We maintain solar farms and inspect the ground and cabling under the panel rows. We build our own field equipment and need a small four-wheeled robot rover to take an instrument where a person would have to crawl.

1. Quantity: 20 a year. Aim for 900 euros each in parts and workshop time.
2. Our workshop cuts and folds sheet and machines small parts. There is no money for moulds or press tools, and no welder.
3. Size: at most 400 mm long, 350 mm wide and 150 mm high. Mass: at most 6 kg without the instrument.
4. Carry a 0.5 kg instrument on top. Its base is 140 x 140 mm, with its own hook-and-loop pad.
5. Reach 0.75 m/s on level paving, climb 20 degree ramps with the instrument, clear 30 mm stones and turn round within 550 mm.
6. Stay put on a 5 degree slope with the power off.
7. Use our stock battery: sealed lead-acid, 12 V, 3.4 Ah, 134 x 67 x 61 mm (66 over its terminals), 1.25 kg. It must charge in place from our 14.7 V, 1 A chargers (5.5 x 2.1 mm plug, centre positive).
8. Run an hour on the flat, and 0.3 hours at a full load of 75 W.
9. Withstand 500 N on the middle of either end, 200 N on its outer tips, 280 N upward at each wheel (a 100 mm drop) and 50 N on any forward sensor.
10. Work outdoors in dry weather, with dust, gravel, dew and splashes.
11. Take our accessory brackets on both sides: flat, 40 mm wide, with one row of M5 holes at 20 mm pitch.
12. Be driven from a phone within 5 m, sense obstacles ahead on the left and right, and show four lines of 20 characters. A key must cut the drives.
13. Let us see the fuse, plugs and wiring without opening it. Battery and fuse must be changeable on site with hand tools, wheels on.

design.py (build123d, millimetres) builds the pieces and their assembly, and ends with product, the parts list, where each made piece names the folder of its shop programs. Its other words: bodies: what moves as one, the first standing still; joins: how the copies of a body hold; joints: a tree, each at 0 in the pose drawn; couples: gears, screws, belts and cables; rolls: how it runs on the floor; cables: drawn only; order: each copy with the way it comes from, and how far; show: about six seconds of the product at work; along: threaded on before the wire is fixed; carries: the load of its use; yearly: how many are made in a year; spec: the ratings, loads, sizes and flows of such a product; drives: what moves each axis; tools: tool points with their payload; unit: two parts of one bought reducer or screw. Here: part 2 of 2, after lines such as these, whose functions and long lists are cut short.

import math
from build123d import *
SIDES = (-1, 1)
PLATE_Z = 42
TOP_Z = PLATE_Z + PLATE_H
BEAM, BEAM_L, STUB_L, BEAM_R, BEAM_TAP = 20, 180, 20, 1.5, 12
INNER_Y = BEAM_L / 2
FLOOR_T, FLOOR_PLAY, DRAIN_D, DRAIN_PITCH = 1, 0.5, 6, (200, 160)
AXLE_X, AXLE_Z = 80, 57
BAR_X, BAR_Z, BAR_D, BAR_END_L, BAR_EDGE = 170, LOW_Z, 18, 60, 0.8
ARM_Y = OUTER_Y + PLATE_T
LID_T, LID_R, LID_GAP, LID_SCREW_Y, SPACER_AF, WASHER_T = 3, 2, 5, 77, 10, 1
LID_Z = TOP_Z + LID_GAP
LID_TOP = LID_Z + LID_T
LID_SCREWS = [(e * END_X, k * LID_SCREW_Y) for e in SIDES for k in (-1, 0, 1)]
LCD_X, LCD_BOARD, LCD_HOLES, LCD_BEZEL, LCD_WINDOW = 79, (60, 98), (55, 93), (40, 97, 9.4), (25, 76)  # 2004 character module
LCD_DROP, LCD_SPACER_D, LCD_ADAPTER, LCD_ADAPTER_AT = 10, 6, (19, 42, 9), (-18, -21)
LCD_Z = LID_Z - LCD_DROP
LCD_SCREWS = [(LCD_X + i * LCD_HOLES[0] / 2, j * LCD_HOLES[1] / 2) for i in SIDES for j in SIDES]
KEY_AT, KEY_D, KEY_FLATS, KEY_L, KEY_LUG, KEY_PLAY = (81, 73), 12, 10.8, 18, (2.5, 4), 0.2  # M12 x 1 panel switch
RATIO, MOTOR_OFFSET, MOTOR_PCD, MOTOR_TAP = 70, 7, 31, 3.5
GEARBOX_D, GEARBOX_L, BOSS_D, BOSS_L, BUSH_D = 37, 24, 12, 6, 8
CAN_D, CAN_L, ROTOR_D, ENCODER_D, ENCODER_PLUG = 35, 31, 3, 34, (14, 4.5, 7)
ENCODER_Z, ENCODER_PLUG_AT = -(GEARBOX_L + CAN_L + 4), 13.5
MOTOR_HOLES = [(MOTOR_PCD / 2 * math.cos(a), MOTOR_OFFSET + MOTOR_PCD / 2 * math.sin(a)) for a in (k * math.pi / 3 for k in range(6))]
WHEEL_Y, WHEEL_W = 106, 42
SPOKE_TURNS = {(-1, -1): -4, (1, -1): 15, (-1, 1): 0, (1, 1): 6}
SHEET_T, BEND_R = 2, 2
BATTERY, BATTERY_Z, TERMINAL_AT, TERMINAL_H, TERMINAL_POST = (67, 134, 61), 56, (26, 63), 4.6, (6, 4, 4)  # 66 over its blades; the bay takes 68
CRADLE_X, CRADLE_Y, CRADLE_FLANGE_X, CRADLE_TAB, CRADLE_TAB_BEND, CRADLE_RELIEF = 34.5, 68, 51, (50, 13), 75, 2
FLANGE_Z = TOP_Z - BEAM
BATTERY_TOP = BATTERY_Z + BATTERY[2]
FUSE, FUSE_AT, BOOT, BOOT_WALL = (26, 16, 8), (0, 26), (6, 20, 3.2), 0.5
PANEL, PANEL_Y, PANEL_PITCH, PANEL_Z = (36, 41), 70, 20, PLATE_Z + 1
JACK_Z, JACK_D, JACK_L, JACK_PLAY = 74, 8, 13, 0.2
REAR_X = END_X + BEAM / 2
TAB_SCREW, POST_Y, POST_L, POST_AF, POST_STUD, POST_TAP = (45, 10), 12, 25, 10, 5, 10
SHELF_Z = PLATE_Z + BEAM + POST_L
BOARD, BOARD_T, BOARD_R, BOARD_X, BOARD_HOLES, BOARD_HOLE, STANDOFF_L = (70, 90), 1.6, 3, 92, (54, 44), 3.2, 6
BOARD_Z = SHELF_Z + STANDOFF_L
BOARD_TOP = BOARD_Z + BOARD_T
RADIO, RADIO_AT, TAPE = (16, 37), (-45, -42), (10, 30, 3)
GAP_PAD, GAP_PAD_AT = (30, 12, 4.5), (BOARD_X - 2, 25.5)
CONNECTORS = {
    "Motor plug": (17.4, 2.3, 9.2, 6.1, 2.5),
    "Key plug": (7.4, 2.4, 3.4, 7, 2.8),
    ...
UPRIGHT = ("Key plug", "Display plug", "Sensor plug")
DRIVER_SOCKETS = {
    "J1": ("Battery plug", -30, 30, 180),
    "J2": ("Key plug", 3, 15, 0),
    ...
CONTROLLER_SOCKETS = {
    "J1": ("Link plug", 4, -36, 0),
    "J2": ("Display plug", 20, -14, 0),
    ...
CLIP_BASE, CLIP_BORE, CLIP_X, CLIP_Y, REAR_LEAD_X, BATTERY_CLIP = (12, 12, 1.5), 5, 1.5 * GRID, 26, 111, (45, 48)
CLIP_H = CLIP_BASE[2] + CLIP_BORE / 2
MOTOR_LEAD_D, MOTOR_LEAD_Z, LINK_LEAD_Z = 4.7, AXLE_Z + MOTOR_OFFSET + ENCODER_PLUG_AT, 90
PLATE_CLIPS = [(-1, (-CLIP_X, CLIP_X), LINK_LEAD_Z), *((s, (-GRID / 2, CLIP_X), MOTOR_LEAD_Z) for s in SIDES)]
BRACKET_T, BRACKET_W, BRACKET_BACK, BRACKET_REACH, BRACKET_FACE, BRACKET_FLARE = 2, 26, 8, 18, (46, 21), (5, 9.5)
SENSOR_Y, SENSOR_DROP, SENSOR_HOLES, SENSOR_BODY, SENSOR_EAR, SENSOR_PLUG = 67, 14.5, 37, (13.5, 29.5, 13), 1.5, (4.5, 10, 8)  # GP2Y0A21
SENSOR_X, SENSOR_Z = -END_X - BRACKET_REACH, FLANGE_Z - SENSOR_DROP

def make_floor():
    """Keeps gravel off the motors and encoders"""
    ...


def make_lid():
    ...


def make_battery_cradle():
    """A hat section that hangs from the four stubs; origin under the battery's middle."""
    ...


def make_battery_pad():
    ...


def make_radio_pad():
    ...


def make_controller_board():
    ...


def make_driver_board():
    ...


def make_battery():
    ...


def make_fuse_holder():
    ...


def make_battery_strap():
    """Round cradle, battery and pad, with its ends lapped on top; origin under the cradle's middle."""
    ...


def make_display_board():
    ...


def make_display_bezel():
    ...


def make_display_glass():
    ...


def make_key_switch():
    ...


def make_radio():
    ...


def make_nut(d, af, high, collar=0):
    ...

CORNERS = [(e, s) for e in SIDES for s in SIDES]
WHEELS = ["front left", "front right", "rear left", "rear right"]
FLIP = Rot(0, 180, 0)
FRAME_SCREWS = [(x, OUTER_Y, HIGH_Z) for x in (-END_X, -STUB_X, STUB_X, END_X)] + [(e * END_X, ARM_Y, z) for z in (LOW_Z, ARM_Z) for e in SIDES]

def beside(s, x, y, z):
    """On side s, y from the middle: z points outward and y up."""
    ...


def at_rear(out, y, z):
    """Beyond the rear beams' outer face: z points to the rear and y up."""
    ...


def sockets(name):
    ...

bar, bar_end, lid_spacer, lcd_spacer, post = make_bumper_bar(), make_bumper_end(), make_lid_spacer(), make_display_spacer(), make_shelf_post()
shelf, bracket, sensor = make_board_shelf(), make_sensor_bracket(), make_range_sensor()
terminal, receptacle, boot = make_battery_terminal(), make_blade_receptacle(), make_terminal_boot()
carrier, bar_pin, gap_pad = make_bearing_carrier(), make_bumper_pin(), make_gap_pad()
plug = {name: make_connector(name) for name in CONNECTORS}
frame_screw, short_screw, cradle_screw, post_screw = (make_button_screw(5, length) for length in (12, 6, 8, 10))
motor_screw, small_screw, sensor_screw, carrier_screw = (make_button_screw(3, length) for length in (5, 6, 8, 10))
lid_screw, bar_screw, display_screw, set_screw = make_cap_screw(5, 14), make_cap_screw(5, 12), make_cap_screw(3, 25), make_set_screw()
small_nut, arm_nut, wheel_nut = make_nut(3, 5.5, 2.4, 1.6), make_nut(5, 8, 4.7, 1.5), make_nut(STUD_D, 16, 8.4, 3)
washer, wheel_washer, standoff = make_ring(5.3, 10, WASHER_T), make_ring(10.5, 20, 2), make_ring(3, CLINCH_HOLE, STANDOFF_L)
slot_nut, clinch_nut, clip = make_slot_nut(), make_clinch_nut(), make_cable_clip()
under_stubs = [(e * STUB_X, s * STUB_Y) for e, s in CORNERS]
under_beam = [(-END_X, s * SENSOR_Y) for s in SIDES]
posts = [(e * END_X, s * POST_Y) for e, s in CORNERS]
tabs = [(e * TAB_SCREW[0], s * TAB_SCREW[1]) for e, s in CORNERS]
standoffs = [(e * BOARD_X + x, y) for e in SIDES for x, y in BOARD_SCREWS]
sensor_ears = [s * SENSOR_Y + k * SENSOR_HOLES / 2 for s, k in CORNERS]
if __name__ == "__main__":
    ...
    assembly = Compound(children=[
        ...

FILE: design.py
        at_rear(0, PANEL_Y, JACK_Z) * FLIP * make_nut(JACK_D, 13, 4),  # Jack nut-1
        Pos(0, 0, PLATE_Z - FLOOR_T) * make_floor(),  # Floor-1
        *[Pos(x, y, PLATE_Z - FLOOR_T) * FLIP * short_screw for x, y in LID_SCREWS],  # Floor screw
        Pos(0, 0, BATTERY_Z) * make_battery_cradle(),  # Battery cradle-1
        *[Pos(x, y, FLANGE_Z - SHEET_T) * FLIP * washer for x, y in under_stubs],  # Cradle washer
        *[Pos(x, y, FLANGE_Z - SHEET_T - WASHER_T) * FLIP * cradle_screw for x, y in under_stubs],  # Cradle screw
        *[Pos(x, y, FLANGE_Z - SHEET_T) * FLIP * clinch_nut for x, y in tabs],  # Clinch nut
        Pos(0, 0, BATTERY_Z) * make_battery(),  # Battery-1
        *[Pos(e * TERMINAL_AT[0], TERMINAL_AT[1], BATTERY_TOP) * terminal for e in SIDES],  # Battery terminal
        *[Pos(e * TERMINAL_AT[0], TERMINAL_AT[1] - 3, BATTERY_TOP + TERMINAL_H) * receptacle for e in SIDES],  # Blade receptacle
        *[Pos(e * TERMINAL_AT[0], TERMINAL_AT[1], BATTERY_TOP + TERMINAL_H) * boot for e in SIDES],  # Terminal boot
        Pos(*FUSE_AT, BATTERY_TOP) * make_fuse_holder(),  # Fuse holder-1
        *[Pos(0, 0, SHELF_Z) * Rot(0, 0, turn) * shelf for turn in (180, 0)],  # Board shelf
        *[Pos(x, y, PLATE_Z + BEAM) * post for x, y in posts],  # Shelf post
        *[Pos(x, y, SHELF_Z + SHEET_T) * post_screw for x, y in posts],  # Post screw
        *[Pos(x, y, FLANGE_Z + SHEET_T) * small_screw for x, y in tabs],  # Shelf screw
        *[Pos(x, y, SHELF_Z) * standoff for x, y in standoffs],  # Standoff
        Pos(-BOARD_X, 0, BOARD_Z) * make_controller_board(),  # Controller board-1
        Pos(BOARD_X, 0, BOARD_Z) * make_driver_board(),  # Driver board-1
        *[Pos(GAP_PAD_AT[0], s * GAP_PAD_AT[1], SHELF_Z + SHEET_T) * gap_pad for s in SIDES],  # Thermal pad
        *[Pos(x, y, BOARD_TOP) * small_screw for x, y in standoffs],  # Board screw
        *[at * plug["Motor plug"] for at in sockets("Motor plug")],  # Motor plug
        *[at * plug["Key plug"] for at in sockets("Key plug")],  # Key plug
        *[at * plug["Charge plug"] for at in sockets("Charge plug")],  # Charge plug
        *[at * plug["Battery plug"] for at in sockets("Battery plug")],  # Battery plug
        *[at * plug["Link plug"] for at in sockets("Link plug")],  # Link plug
        *[at * plug["Radio plug"] for at in sockets("Radio plug")],  # Radio plug
        *[at * plug["Display plug"] for at in sockets("Display plug")],  # Display plug
        *[at * plug["Sensor plug"] for at in sockets("Sensor plug")],  # Sensor plug
        Pos(*RADIO_AT, FLANGE_Z) * make_radio_pad(),  # Radio pad-1
        Pos(*RADIO_AT, FLANGE_Z + TAPE[2]) * make_radio(),  # Radio-1
        *[Pos(x, y, FLANGE_Z) * bracket for x, y in under_beam],  # Sensor bracket
        *[Pos(x, y, FLANGE_Z - BRACKET_T) * FLIP * washer for x, y in under_beam],  # Bracket washer
        *[Pos(x, y, FLANGE_Z - BRACKET_T - WASHER_T) * FLIP * cradle_screw for x, y in under_beam],  # Bracket screw
        *[Pos(SENSOR_X, s * SENSOR_Y, SENSOR_Z) * sensor for s in SIDES],  # Range sensor
        *[Pos(SENSOR_X - SENSOR_EAR, y, SENSOR_Z) * Rot(0, -90, 0) * sensor_screw for y in sensor_ears],  # Sensor screw
        *[Pos(SENSOR_X + BRACKET_T, y, SENSOR_Z) * Rot(0, 90, 0) * small_nut for y in sensor_ears],  # Sensor nut
        Pos(0, 0, LID_Z) * make_lid(),  # Lid-1
        *[Pos(x, y, TOP_Z) * lid_spacer for x, y in LID_SCREWS],  # Lid spacer
        *[Pos(x, y, LID_TOP) * washer for x, y in LID_SCREWS],  # Lid washer
        *[Pos(x, y, LID_TOP + WASHER_T) * lid_screw for x, y in LID_SCREWS],  # Lid screw
        Pos(0, 0, BATTERY_TOP) * make_battery_pad(),  # Battery pad-1
        Pos(0, 0, BATTERY_Z - SHEET_T) * make_battery_strap(),  # Battery strap-1
        *[beside(s, x, INNER_Y, z) * FLIP * clip for s, places, z in PLATE_CLIPS for x in places],  # Cable clip
        *[Plane((-CRADLE_X - SHEET_T, s * CLIP_Y, MOTOR_LEAD_Z), x_dir=(0, 1, 0), z_dir=(-1, 0, 0)).location * clip for s in SIDES],  # Cable clip
        *[Pos(REAR_LEAD_X, s * CLIP_Y, SHELF_Z) * Rot(0, 180, 90) * clip for s in SIDES],  # Cable clip
        *[Pos(x, y, FLANGE_Z) * Rot(0, 0, 90) * clip for x, y in [BATTERY_CLIP]],  # Cable clip
        Pos(LCD_X, 0, LCD_Z) * make_display_board(),  # Display board-1
        Pos(LCD_X, 0, LCD_Z) * make_display_bezel(),  # Display bezel-1
        Pos(LCD_X, 0, LCD_Z) * make_display_glass(),  # Display glass-1
        *[Pos(x, y, LCD_Z) * lcd_spacer for x, y in LCD_SCREWS],  # Display spacer
        *[Pos(x, y, LID_TOP) * display_screw for x, y in LCD_SCREWS],  # Display screw
        *[Pos(x, y, LCD_Z - BOARD_T) * FLIP * Rot(0, 0, 30) * small_nut for x, y in LCD_SCREWS],  # Display nut
        Pos(*KEY_AT, LID_TOP) * make_key_switch(),  # Key switch-1
        Pos(*KEY_AT, LID_Z) * FLIP * make_nut(KEY_D, 15, 2.5),  # Key nut-1
    ])


# ---------------------------------------------------------------- leads


def lead(d, colour, *corners):
    """A cable on the frame through these corners, each rounded to four diameters where there is room."""
    points = [Vector(p) for p in corners]
    legs = [b - a for a, b in zip(points, points[1:])]
    ways = [leg.normalized() for leg in legs]
    turns = [0, *(math.tan(math.radians(u.get_angle(v)) / 2) for u, v in zip(ways, ways[1:])), 0]
    through = [(points[0], ways[0])]
    for k in range(1, len(legs)):
        radius = min(max(4 * d, 8), *(0.97 * legs[j].length / (turns[j] + turns[j + 1]) for j in (k - 1, k)))
        through += [(points[k] - ways[k - 1] * radius * turns[k], ways[k - 1]), (points[k] + ways[k] * radius * turns[k], ways[k])]
    through.append((points[-1], ways[-1]))
    return {"d": d, "finish": f"{colour} plastic", "through": [["frame", [round(v, 2) for v in p], [round(v, 3) for v in way]] for p, way in through]}


def mouth(e, ref, across=0):
    """Where a wire leaves the plug of that reference, on the front (-1) or rear (1) board."""
    name, x, y, turn = (CONTROLLER_SOCKETS, DRIVER_SOCKETS)[e > 0][ref]
    _, _, front, high, out = CONNECTORS[name]
    at = (across, 0, high + out) if name in UPRIGHT else (across, -front - out, high / 2)
    return tuple((Pos(e * BOARD_X + x, y, BOARD_TOP) * Rot(0, 0, turn) * Pos(at)).position)


def motor_lead(e, s, ref):
    """Six cores of 0.34 mm2 in one jacket."""
    x, y, z = mouth(1, ref)
    tail, high = INNER_Y + ENCODER_Z - ENCODER_PLUG[2], MOTOR_LEAD_Z
    if e < 0:  # clipped to the side plate and to the cradle's wall
        side, wall = s * (INNER_Y - CLIP_H), -(CRADLE_X + SHEET_T + CLIP_H)
        way = [(x, side, z), (44, side, high), (wall, side, high), (wall, s * 4, high)]
    else:  # clipped under the shelf
        way = [(x, s * 64, z), (REAR_LEAD_X, s * 64, SHELF_Z - CLIP_H), (REAR_LEAD_X, s * 4, SHELF_Z - CLIP_H)]
    return lead(MOTOR_LEAD_D, "black", (x, y, z), *way, (e * AXLE_X, s * 4, high), (e * AXLE_X, s * tail, high))


def battery_leads():
    """Plus goes through the fuse at once; both leads then lie in a clip on the cradle's flange."""
    plus, minus = ((e * TERMINAL_AT[0], TERMINAL_AT[1] - 21, BATTERY_TOP + TERMINAL_H) for e in SIDES)
    fuse_in, fuse_out = ((FUSE_AT[0] + e * FUSE[0] / 2, FUSE_AT[1], plus[2]) for e in SIDES)
    red, black, low = BATTERY_CLIP[0] - 1.25, BATTERY_CLIP[0] + 1.25, FLANGE_Z + CLIP_H
    live, ground = mouth(1, "J1", -2), mouth(1, "J1", 2)
    return [lead(2.4, "red", plus, (plus[0], *fuse_in[1:]), fuse_in),
            lead(2.4, "red", fuse_out, (red - 2, *fuse_out[1:]), (red, FUSE_AT[1], low), (red, 53, low), (red, 66, low + 4), (live[0], 66, live[2]), live),
            lead(2.4, "black", minus, (minus[0], 32, minus[2]), (black, 32, minus[2]), (black, 39, low), (black, 52, low), (black, 62.5, low + 4), (ground[0], 62.5, ground[2]), ground)]


def charge_lead(s, colour):
    x, y, z = mouth(1, "J8", s)
    lug = (REAR_X + SHEET_T - JACK_L, PANEL_Y - 2 * s, JACK_Z - 1.5 * s)
    return lead(1.5, colour, (x, y, z), (x, lug[1], z), (x, *lug[1:]), lug)


def key_lead(s):
    """With a loop that lets the lid rise 70 before the plug is pulled."""
    x, y, z = mouth(1, "J2", 1.25 * s)
    lug = (KEY_AT[0], KEY_AT[1] + s * KEY_LUG[0], LID_TOP - KEY_L - KEY_LUG[1])
    low, high = lug[2] - 5, z + 6
    return lead(1.3, "red", lug, (*lug[:2], low), (104 + s, lug[1], low), (104 + s, 57 - s, low + 2), (72 + s, 57 - s, low + 4), (72 + s, 34 + s, high), (x, 34 + s, high), (x, y, high), (x, y, z))


def display_lead(k, colour):
    """Hangs slack beside the battery, so that the lid can rise 70."""
    step = k - 1.5
    x, y, z = mouth(-1, "J2", 2.5 * step)
    start = (LCD_X + LCD_ADAPTER_AT[0] - 2.5 * step, LCD_ADAPTER_AT[1] - LCD_ADAPTER[1] / 2, LCD_Z - 6)
    sag = [(start[0], start[2]), (54, 94), (30, 88), (20, 50), (-20, 50), (-30, 88), (x, 100)]
    return lead(1.3, colour, start, *((u, 1.5 * step - 77, w) for u, w in sag), (x, -50, 122), (x, y, 122), (x, y, z))


def sensor_lead(s, k, colour):
    step = k - 1
    x, y, z = mouth(-1, "J3" if s < 0 else "J4", 2.5 * step)
    end = (SENSOR_X - 3, s * SENSOR_Y + 2 * step, SENSOR_Z - SENSOR_BODY[2] / 2 - SENSOR_PLUG[2])
    low = PLATE_Z + BEAM + 2.5
    return lead(1.2, colour, (x, y, z), (x, y, 123), (x, s * 40, 123), (x, s * 56, 90), (-112, end[1], low + 4), (-128, end[1], low), (end[0], end[1], low), end)


def link_lead():
    a, b = mouth(1, "J7"), mouth(-1, "J1")
    side = CLIP_H - INNER_Y
    return lead(4.5, "grey", a, (a[0], side, LINK_LEAD_Z), (b[0], side, LINK_LEAD_Z), b)


def radio_lead():
    x, y, z = mouth(-1, "J5")
    end = (RADIO_AT[0], RADIO_AT[1] + RADIO[1] / 2, FLANGE_Z + TAPE[2] + 4)
    return lead(3, "black", (x, y, z), (x - 12, y, z), (x - 12, -21, 98), (-106, -11, 99), (-86, -4, 111), (end[0], -4, 111), end)


# ---------------------------------------------------------------- product


def some(name, *numbers):
    return [f"{name}-{n}" for n in numbers]


def first(name, count):
    return some(name, *range(1, count + 1))


def put(copies, way, travel=30, **more):
    return {"put": copies, "from": list(way), "travel": travel, **more}


def made(name, material, finish):
    return {name: {"folder": name.lower().replace(" ", "_"), "material": material, "finish": finish}}


def bought(name, finish, material, grams, **more):
    return {"bought": name, "finish": finish, "material": material, "grams": grams, **more}


def tapped(d, pitch, start, end, male=False):
    return {"male": male, "d": d, "pitch": pitch, "from": list(start), "to": list(end)}


ABOVE, BELOW = (0, 0, 1), (0, 0, -1)
KNOCK, TIP_KNOCK, KERB, PUSH = 500, 200, 280, 50
GEARMOTOR = "DC motor 12 V, 5.5 A stall, with 37 mm gearbox 70:1 (150 rpm) and Hall encoder"
WHEEL = "1:8 buggy wheel 114 x 42 with 17 mm hexagon: plated ten-spoke rim, foam and glued block tyre"
RECEPTACLE = "crimp receptacle clip for 4.8 x 0.8 blade, 15 A, with clear insulating boot"
MOTOR_PARTS = ("Gearbox", "Output bush", "Output shaft", "Motor can", "Motor rotor", "Encoder board")
WHEEL_PARTS = ("Output shaft", "Hub", "Bearing inner ring", "Hub circlip", "Rim", "Tyre", "Tyre insert", "Wheel washer", "Wheel nut")
DISPLAY, LEAD_BATTERY = "display module 2004, 20 x 4 characters, 5 V, with I2C adapter and plug", "sealed lead-acid battery 12 V 3.4 Ah"
NUMBERED = [(n, e, s, name) for n, ((e, s), name) in enumerate(zip(CORNERS, WHEELS), 1)]
SIDE_OF = {s: [n for n, _, side, _ in NUMBERED if side == s] for s in SIDES}
DRIVER_PLUGS = [*first("Motor plug", 4), "Key plug-1", "Charge plug-1", "Battery plug-1", "Link plug-2"]
CONTROLLER_PLUGS = ["Link plug-1", "Radio plug-1", "Display plug-1", *first("Sensor plug", 2)]


def frame_screws(s, *places):
    return some("Frame screw", *(k + len(FRAME_SCREWS) * (s > 0) for k in places))


def each(name, n, count):
    """The copies at wheel n, of a piece that has that many at each."""
    return some(name, *range(count * (n - 1) + 1, count * n + 1))


def drive_steps(n, e, s):
    out, inward, turn = (0, s, 0), (0, -s, 0), math.radians(SPOKE_TURNS[e, s])
    hub = [{"put": [f"Hub-{n}"]}, put([f"Bearing inner ring-{n}", f"Bearing outer ring-{n}"], inward), put([f"Hub circlip-{n}"], inward)]
    return [put([f"{part}-{n}" for part in MOTOR_PARTS], inward), put(each("Motor screw", n, 2), out, 10),
            put([f"Bearing carrier-{n}"], out), put(each("Carrier screw", n, 4), out, 45),
            {"group": f"hub {n}", "steps": hub}, put([f"@hub {n}"], out, 40), put([f"Carrier circlip-{n}"], out, 35),
            put(each("Set screw", n, 2), (-s * math.cos(turn), 0, math.sin(turn)), 15)]


def side_steps(s):
    out, inward = (0, s, 0), (0, -s, 0)
    return [{"put": [f"Side plate-{1 + (s > 0)}"]}, *(step for n, e, side, _ in NUMBERED if side == s for step in drive_steps(n, e, s)),
            put(some("Cable clip", 5, 6) if s > 0 else first("Cable clip", 4), inward, 10),
            put(some("Bumper arm", *SIDE_OF[s]), out, 10), put(frame_screws(s, 7, 8), out, 15), put(some("Arm nut", *SIDE_OF[s]), inward, 12)]


def wheel_steps(n, s):
    out = (0, s, 0)
    return [put([f"{part}-{n}" for part in ("Rim", "Tyre", "Tyre insert")], out, 60), put([f"Wheel washer-{n}"], out, 15), put([f"Wheel nut-{n}"], out, 15)]


# The stubs are screwed to the cradle first, which holds them level. The right plate's screws stay a turn loose until the upper beams are in.
# The leads are laid and clipped before floor and lid go on. With the lid off, battery, fuse and plugs are free, and an upper end beam
# lifts out by its two screws to free the board under it; with floor, wheel, hub and carrier off, a gearmotor comes out downward.
# Screws without a lock nut, set screws too, take thread lock. Wheel nuts take 4 N m over their insert's drag, and lid screws 1.5 N m: both seat on metal.
# A bumper screw only keeps its end on, and takes 0.5 N m.
ORDER = [
    *side_steps(-1),
    put(first("Cross beam", 2), (0, 1, 0)), put(frame_screws(-1, 5, 6), (0, -1, 0), 15),
    put(some("Slot nut", 13, 15), (0, 1, 0), 110), put(some("Slot nut", 14, 16), (0, 1, 0), 90),
    *(put(some("Slot nut", 17 + k, 20 + k), (0, 1, 0), 180 - k * LID_SCREW_Y) for k in range(3)), put(some("Slot nut", 23, 24), (0, 1, 0), 40),
    put(first("Shelf post", 4), ABOVE),
    {"group": "charge socket", "steps": [{"put": ["Charge panel-1"]}, put(["Charge jack-1"], (1, 0, 0), 15), put(["Jack nut-1"], (-1, 0, 0), 15)]},
    put(["@charge socket"], (1, 0, 0)), put(first("Panel washer", 2), (1, 0, 0), 10), put(first("Panel screw", 2), (1, 0, 0), 10),
    {"group": "stubs", "steps": [{"put": first("Beam stub", 4)}, *(put(some("Slot nut", *(6 + n for n in SIDE_OF[s])), (0, s, 0), 20) for s in SIDES)]},
    {"group": "cradle", "steps": [
        {"put": ["Battery cradle-1"]}, put(first("Clinch nut", 4), BELOW, 5), put(some("Cable clip", 7, 8), (-1, 0, 0), 20), put(["Cable clip-11"], ABOVE, 10),
        put(["@stubs"], ABOVE), put(first("Cradle washer", 4), BELOW, 10), put(first("Cradle screw", 4), BELOW, 10)]},
    put(["@cradle"], (0, 1, 0), 190), put(frame_screws(-1, 2, 3), (0, -1, 0), 15),
    *(step for n in (1, 2) for step in (
        {"group": f"bar {n}", "steps": [{"put": [f"Bumper bar-{n}"]}, *(put([pin], (0, s, 0), 35) for pin, s in zip(each("Bumper pin", n, 2), SIDES))]},
        put([f"@bar {n}"], (0, 1, 0), 60))),
    {"group": "right side", "steps": side_steps(1)}, put(["@right side"], (0, 1, 0), 130), put(frame_screws(1, 2, 3, 5, 6), (0, 1, 0), 15),
    {"group": "front shelf", "steps": [{"put": ["Board shelf-1"]}, put(first("Standoff", 4), BELOW, 10)]}, put(["@front shelf"], ABOVE, 45),
    {"group": "rear shelf", "steps": [
        {"put": ["Board shelf-2"]}, put(some("Standoff", 5, 6, 7, 8), BELOW, 10), put(some("Cable clip", 9, 10), BELOW, 10), put(first("Thermal pad", 2), ABOVE, 10)]},
    put(["@rear shelf"], ABOVE, 50),
    put(first("Post screw", 4), ABOVE, 15), put(first("Shelf screw", 4), ABOVE, 10),
    {"group": "controller", "steps": [{"put": ["Controller board-1"]}, put(CONTROLLER_PLUGS, ABOVE, 10)]}, put(["@controller"], ABOVE, 40),
    {"group": "driver", "steps": [{"put": ["Driver board-1"]}, put(DRIVER_PLUGS, ABOVE, 10)]}, put(["@driver"], ABOVE, 40),
    put(first("Board screw", 8), ABOVE, 10), put(["Radio pad-1"], ABOVE), put(["Radio-1"], ABOVE),
    {"group": "front beam", "steps": [
        {"put": ["Cross beam-3"]}, put(["Slot nut-2"], (0, 1, 0), 100), put(some("Slot nut", 1, 11), (0, -1, 0), 35), put(some("Slot nut", 3, 12), (0, 1, 0)),
        put(first("Sensor bracket", 2), BELOW), put(first("Bracket washer", 2), BELOW, 10), put(first("Bracket screw", 2), BELOW, 10),
        put(first("Range sensor", 2), (-1, 0, 0)), put(first("Sensor screw", 4), (-1, 0, 0), 10), put(first("Sensor nut", 4), (1, 0, 0), 5)]},
    {"put": ["@front beam"], "path": [[-4, 0, 0], [0, 0, 60]]},
    {"group": "rear beam", "steps": [{"put": ["Cross beam-4"]}, put(["Slot nut-5"], (0, 1, 0), 100), put(["Slot nut-4"], (0, -1, 0)), put(["Slot nut-6"], (0, 1, 0))]},
    put(["@rear beam"], ABOVE), *(put(frame_screws(s, 1, 4), (0, s, 0), 15) for s in SIDES),
    *(step for s in SIDES for step in (put(some("Bumper end", *SIDE_OF[s]), (0, s, 0), 60), put(some("Bumper screw", *SIDE_OF[s]), (0, s, 0), 20))),
    *(step for n, _, s, _ in NUMBERED for step in wheel_steps(n, s)),
    put(["Battery-1", *first("Battery terminal", 2)], ABOVE, 70), *(put([f"Blade receptacle-{n}", f"Terminal boot-{n}"], (0, -1, 0), 12) for n in (1, 2)),
    put(["Battery pad-1", "Fuse holder-1"], ABOVE),
    {"put": ["Battery strap-1"], "in_place": "threaded"}, put(["Floor-1"], BELOW), put(first("Floor screw", 6), BELOW, 10),
    {"group": "lid", "steps": [
        {"put": ["Lid-1"]}, put(["Key switch-1"], ABOVE), put(["Key nut-1"], BELOW), put(first("Display screw", 4), ABOVE), put(first("Display spacer", 4), BELOW),
        put(["Display board-1", "Display bezel-1", "Display glass-1"], BELOW), put(first("Display nut", 4), BELOW, 15), put(first("Lid spacer", 6), BELOW, 10)]},
    put(["@lid"], ABOVE, 40), put(first("Lid washer", 6), ABOVE, 10), put(first("Lid screw", 6), ABOVE, 20),
]

product = {
    "name": "Four-wheel outdoor rover",
    "yearly": 20,
    "pieces": {
        **made("Side plate", "stainless steel 304", "polished stainless steel"),
        **made("Bumper arm", "stainless steel 304", "polished stainless steel"),
        **made("Cross beam", "aluminium 6063-T6", "aluminium"),
        **made("Beam stub", "aluminium 6063-T6", "aluminium"),
        **made("Floor", "aluminium 5052-H32", "aluminium"),
        **made("Bumper bar", "acetal (POM)", "black plastic"),
        **made("Bumper end", "acetal (POM)", "black plastic"),
        **made("Bumper pin", "aluminium 6061-T6", "aluminium"),
        **made("Hub", "aluminium 6061-T6", "aluminium"),
        **made("Bearing carrier", "aluminium 6061-T6", "black anodised aluminium"),
        **made("Battery cradle", "aluminium 5052-H32", "aluminium"),
        **made("Board shelf", "aluminium 5052-H32", "aluminium"),
        **made("Charge panel", "aluminium 5052-H32", "aluminium"),
        **made("Sensor bracket", "stainless steel 304", "polished stainless steel"),
        **made("Controller board", "FR4", "blue"),
        **made("Driver board", "FR4", "red"),
        **made("Lid", "acrylic", "clear"),
        **made("Lid spacer", "aluminium 6061-T6", "aluminium"),
        **made("Display spacer", "aluminium 6061-T6", "aluminium"),
        **made("Battery pad", "foam", "black foam"),
        **made("Radio pad", "foam", "black foam"),
        "Gearbox": bought(GEARMOTOR, "zinc steel", "steel", 75, threads=[tapped(3, 0.5, (*at, 0), (*at, -MOTOR_TAP)) for at in MOTOR_HOLES]),
        "Output bush": bought(GEARMOTOR, "bronze", "sintered bronze", 2),
        "Output shaft": bought(GEARMOTOR, "steel", "steel", 17),
        "Motor can": bought(GEARMOTOR, "zinc steel", "steel", 62),
        "Motor rotor": bought(GEARMOTOR, "copper", "steel", 45),
        "Encoder board": bought(GEARMOTOR, "green plastic", "FR4", 4),
        "Rim": bought(WHEEL, "gold", "PA6", 40),
        "Tyre": bought(WHEEL, "black rubber", "rubber NR", 74),
        "Tyre insert": bought(WHEEL, "grey foam", "foam", 7),
        "Bearing inner ring": {"bought": "BEARING 6802"},  # sealed on both sides
        "Bearing outer ring": {"bought": "BEARING 6802"},
        "Hub circlip": bought("lugless retaining ring (circlip) for a 15 shaft, 1 thick", "stainless steel", "stainless spring steel 301", 0.6, flexible=True),
        "Carrier circlip": bought("lugless retaining ring (circlip) for a 24 bore, 1 thick", "stainless steel", "stainless spring steel 301", 0.9, flexible=True),
        "Shelf post": bought("hexagon standoff M5 x 25, male-female", "aluminium", "aluminium", 5,
                             threads=[tapped(5, 0.8, (0, 0, 0), (0, 0, -POST_STUD), True), tapped(5, 0.8, (0, 0, POST_L), (0, 0, POST_L - POST_TAP))]),
        "Thermal pad": bought("self-adhesive soft thermal gap pad 30 x 12 x 4.5, 3 W/mK", "grey rubber", "silicone", 4.5),
        "Fuse holder": bought("clear in-line fuse holder with cap and 10 A mini blade fuse", "clear", "PVC", 6),
        "Charge jack": {"bought": "JACK 5.5x2.1", "finish": "black plastic"},
        "Battery": bought(LEAD_BATTERY, "#26272d plastic", "ABS", 1250),
        "Battery terminal": bought(LEAD_BATTERY, "tin", "brass", 1),
        "Blade receptacle": bought(RECEPTACLE, "brass", "brass", 1),
        "Terminal boot": bought(RECEPTACLE, "clear", "PVC", 0.3),
        "Battery strap": bought("hook-and-loop strap 20 x 330", "black fabric", "fabric", 4),
        "Cable clip": bought("self-adhesive cable clip 12 x 12, for leads of 3 to 5", "black plastic", "PA6", 0.4),
        "Display board": bought(DISPLAY, "#1c7a55 plastic", "FR4", 28),
        "Display bezel": bought(DISPLAY, "black paint", "steel", 17),
        "Display glass": bought(DISPLAY, "#2f8060 plastic", "glass", 30),
        "Key switch": bought("key switch M12 x 1, on-off, 2 A 24 V", "chrome", "zinc", 14, threads=[tapped(KEY_D, 1, (0, 0, 0), (0, 0, -KEY_L), True)]),
        "Key nut": bought("panel nut M12 x 1, 15 across flats", "nickel", "brass", 2, threads=[tapped(KEY_D, 1, (0, 0, 0), (0, 0, 2.5))]),
        "Range sensor": bought("infrared range sensor GP2Y0A21, 5 V 30 mA, with plug", "black plastic", "ABS", 4),
        "Radio": bought("Bluetooth serial module HC-05, 5 V 40 mA, with plug", "#1f4f9a plastic", "FR4", 4),
        "Motor plug": bought("JST XH 6-way side-entry header and plug, 3 A", "white plastic", "PA6", 1.5),
        "Key plug": bought("JST XH 2-way top-entry header and plug, 3 A", "white plastic", "PA6", 0.6),
        "Charge plug": bought("JST PH 2-way side-entry header and plug, 2 A", "white plastic", "PA6", 0.4),
        "Battery plug": bought("JST VH 2-way side-entry header and plug, 10 A", "white plastic", "PA6", 2),
        "Link plug": bought("JST PHD 16-way side-entry header and plug, 3 A", "white plastic", "PA6", 1.5),
        "Radio plug": bought("JST PH 4-way side-entry header and booted plug, 2 A", "black plastic", "PA6", 1.5),
        "Display plug": bought("JST XH 4-way top-entry header and plug, 3 A", "white plastic", "PA6", 1),
        "Sensor plug": bought("JST XH 3-way top-entry header and plug, 3 A", "white plastic", "PA6", 0.8),
        "Slot nut": bought("spring-ball T-slot nut M5 for slot 6", "zinc steel", "steel", 3, threads=[tapped(5, 0.8, (0, 0, -0.8), (0, 0, -5.2))]),
        **{name: {"bought": size, "finish": "zinc steel"} for name, size in {
            "Frame screw": "ISO7380 M5x12", "Bracket screw": "ISO7380 M5x8", "Floor screw": "ISO7380 M5x6", "Cradle screw": "ISO7380 M5x8",
            "Post screw": "ISO7380 M5x10", "Panel screw": "ISO7380 M5x8", "Lid screw": "ISO4762 M5x14", "Bumper screw": "ISO4762 M5x12", "Carrier screw": "ISO7380 M3x10",
            "Motor screw": "ISO7380 M3x5", "Shelf screw": "ISO7380 M3x6", "Board screw": "ISO7380 M3x6", "Sensor screw": "ISO7380 M3x8", "Display screw": "ISO4762 M3x25",
            "Set screw": "ISO4026 M4x5", "Jack nut": "ISO4035 M8x1", "Arm nut": "ISO7040 M5", "Wheel nut": "ISO7040 M10", "Sensor nut": "ISO10511 M3", "Display nut": "ISO10511 M3",
            "Wheel washer": "ISO7089 M10", "Lid washer": "ISO7089 M5", "Cradle washer": "ISO7089 M5", "Bracket washer": "ISO7089 M5", "Panel washer": "ISO7089 M5",
            "Clinch nut": "CLINCH M3", "Standoff": "STANDOFF M3x6"}.items()},
    },
    "bodies": {
        "frame": first("Side plate", 2),
        **{f"{name} wheel": [f"{part}-{n}" for part in WHEEL_PARTS] + each("Set screw", n, 2) for n, _, _, name in NUMBERED},
        **{f"{name} rotor": [f"Motor rotor-{n}"] for n, _, _, name in NUMBERED},
    },
    "joins": [
        *([f"Bearing inner ring-{n}", f"Hub-{n}", "press"] for n in range(1, 5)),
        *([f"Bumper pin-{n}", f"Bumper bar-{1 + (n > 2)}", "press"] for n in range(1, 5)),
        *([spacer, "Lid-1", "glue"] for spacer in first("Lid spacer", 6)),
        *([pad, "Board shelf-2", "glue"] for pad in first("Thermal pad", 2)),
        ["Fuse holder-1", "Battery-1", "glue"],  # on a self-adhesive hook-and-loop patch
        *([nut, "Battery cradle-1", "press"] for nut in first("Clinch nut", 4)),
        *([f"Standoff-{n}", f"Board shelf-{1 + (n > 4)}", "press"] for n in range(1, 9)),
        *([plug, "Controller board-1", "solder"] for plug in CONTROLLER_PLUGS),
        *([plug, "Driver board-1", "solder"] for plug in DRIVER_PLUGS),
        *([terminal, "Battery-1", "glue"] for terminal in first("Battery terminal", 2)),  # potted in epoxy by the battery's maker
        *([f"Blade receptacle-{n}", f"Battery terminal-{n}", "clamp"] for n in (1, 2)),
        ["Battery pad-1", "Battery-1", "glue"], ["Radio pad-1", "Battery cradle-1", "glue"], ["Radio-1", "Radio pad-1", "glue"],
        ["Battery strap-1", "Battery cradle-1", "tie"],  # closed by its hook-and-loop lap
        *([clip, base, "glue"] for clip, base in zip(first("Cable clip", 11), ["Side plate-1"] * 4 + ["Side plate-2"] * 2 + ["Battery cradle-1"] * 2 + ["Board shelf-2"] * 2 + ["Battery cradle-1"])),
    ],
    "joints": [
        *({"name": name, "type": "hinge", "on": "frame", "moves": f"{name} wheel", "at": [e * AXLE_X, s * INNER_Y, AXLE_Z], "axis": [0, 1, 0]} for _, e, s, name in NUMBERED),
        *({"name": f"{name} motor", "type": "hinge", "on": "frame", "moves": f"{name} rotor", "at": [e * AXLE_X, s * (INNER_Y - GEARBOX_L), AXLE_Z + MOTOR_OFFSET], "axis": [0, 1, 0]}
          for _, e, s, name in NUMBERED),
    ],
    "couples": [{"follows": f"{name} motor", "drive": name, "ratio": RATIO, "between": [f"Motor rotor-{n}", f"Output shaft-{n}"], "unit": True} for n, _, _, name in NUMBERED],
    # 0.5 N m for each A over the 0.2 A of no load: 0.65 N m at 1.5 A, 0.96 N m at the bridges' limit; 150 rpm free, 113 at the rated torque.
    # With payload, a wheel needs 0.41 N m to gain 1 m/s2 up 20 degrees, 0.58 N m to turn on the spot, and 0.8 N m to turn on that slope.
    "drives": [{"joint": name, "by": [f"Motor can-{n}", f"Motor rotor-{n}"], "rated": 0.65, "peak": 0.96, "speed": 680, "brake": False} for n, _, _, name in NUMBERED],
    "rolls": {"along": [-1, 0, 0], "wheels": [[name, f"Tyre-{n}"] for n, _, _, name in NUMBERED]},
    "tools": [{"on": "Lid-1", "at": [0, 0, LID_TOP], "payload_kg": 0.5}],
    "carries": [{"on": ["Lid-1"], "newtons": 5}],
    # Rails. BAT: the battery, 12 V, through the 10 A blade fuse 25 mm behind its plus receptacle, on 1.25 mm2 leads to driver J1.
    #   CHARGE: 14.7 V, 1 A from a lead-acid charger at the rear jack, centre plus, through driver J8, the 1.5 A resettable fuse F1 and diode D5 to BAT.
    #   KEY: 12 V, 0.3 A, through the 1 A resettable fuse F2 and the key switch (driver J2); it feeds the coil of relay K1, the gate drive of Q1 and the 5 V converter.
    #   VM: 12 V through the soft-start switch Q1 and the 16 A contact of K1, 6 A rated, 9.2 A at most; the suppressor D4 clamps it.
    #     K1 closes dry, and Q1 then charges the bulk capacitor at 1 A. The key is the stop: turned off, it opens both and cuts all four drives.
    #   +5V: converter U5, 1 A, for the controller, encoders, display, sensors and radio.
    # Motors and encoders, one six-wire lead each: front left U1 and J3, front right U2 and J4, rear left U3 and J5, rear right U4 and J6; each bridge limits at 2.1 A.
    # The 16-wire link (driver J7 to controller J1) carries +5V, ground, two inputs a side, eight encoder channels and the divided voltage of VM.
    # Controller: display on J2 (I2C), range sensors on J3 and J4 (analogue), radio on J5 (serial).
    # Braking: in use the bridges short the motors. With the key off or the fuse blown, K1 falls back and loads them with 1 ohm through the bridges' diodes.
    #   There is no holding brake: gear drag holds the rover to 7 degrees, and on 20 degrees it creeps at 0.2 m/s.
    "cables": [
        *(motor_lead(e, s, f"J{n + 2}") for n, e, s, _ in NUMBERED),
        *battery_leads(), charge_lead(-1, "red"), charge_lead(1, "black"),
        *(key_lead(s) for s in SIDES),
        link_lead(), radio_lead(),
        *(display_lead(k, colour) for k, colour in enumerate(("blue", "white", "red", "green"))),
        *(sensor_lead(s, k, colour) for s, colours in ((-1, ("orange", "blue", "white")), (1, ("red", "black", "yellow"))) for k, colour in enumerate(colours)),
    ],
    "order": ORDER,
    "show": [
        {"move": {"roll": 400}, "seconds": 2},
        {"move": {"roll": -200}, "seconds": 2.5},
        {"move": {"roll": 0}, "seconds": 1.5},
    ],
    "spec": {"grams": 5300, "size": [358, 310, 136], "volts": 12, "watts": 75, "run_hours": 0.3, "loads": [
        {"on": "Bumper bar-1", "newtons": KNOCK, "way": [1, 0, 0], "at": [-BAR_X, 0, BAR_Z]},
        {"on": "Hub-1", "newtons": KERB, "way": [0, 0, 1], "at": [-AXLE_X, -WHEEL_Y - WHEEL_W / 2, AXLE_Z]},
        {"on": "Bumper end-1", "newtons": TIP_KNOCK, "way": [1, 0, 0], "at": [-BAR_X, -ARM_Y - BAR_END_L, BAR_Z]},
        {"on": "Range sensor-1", "newtons": PUSH, "way": [1, 0, 0], "at": [SENSOR_X - SENSOR_BODY[0], -SENSOR_Y, SENSOR_Z]},
    ]},
}
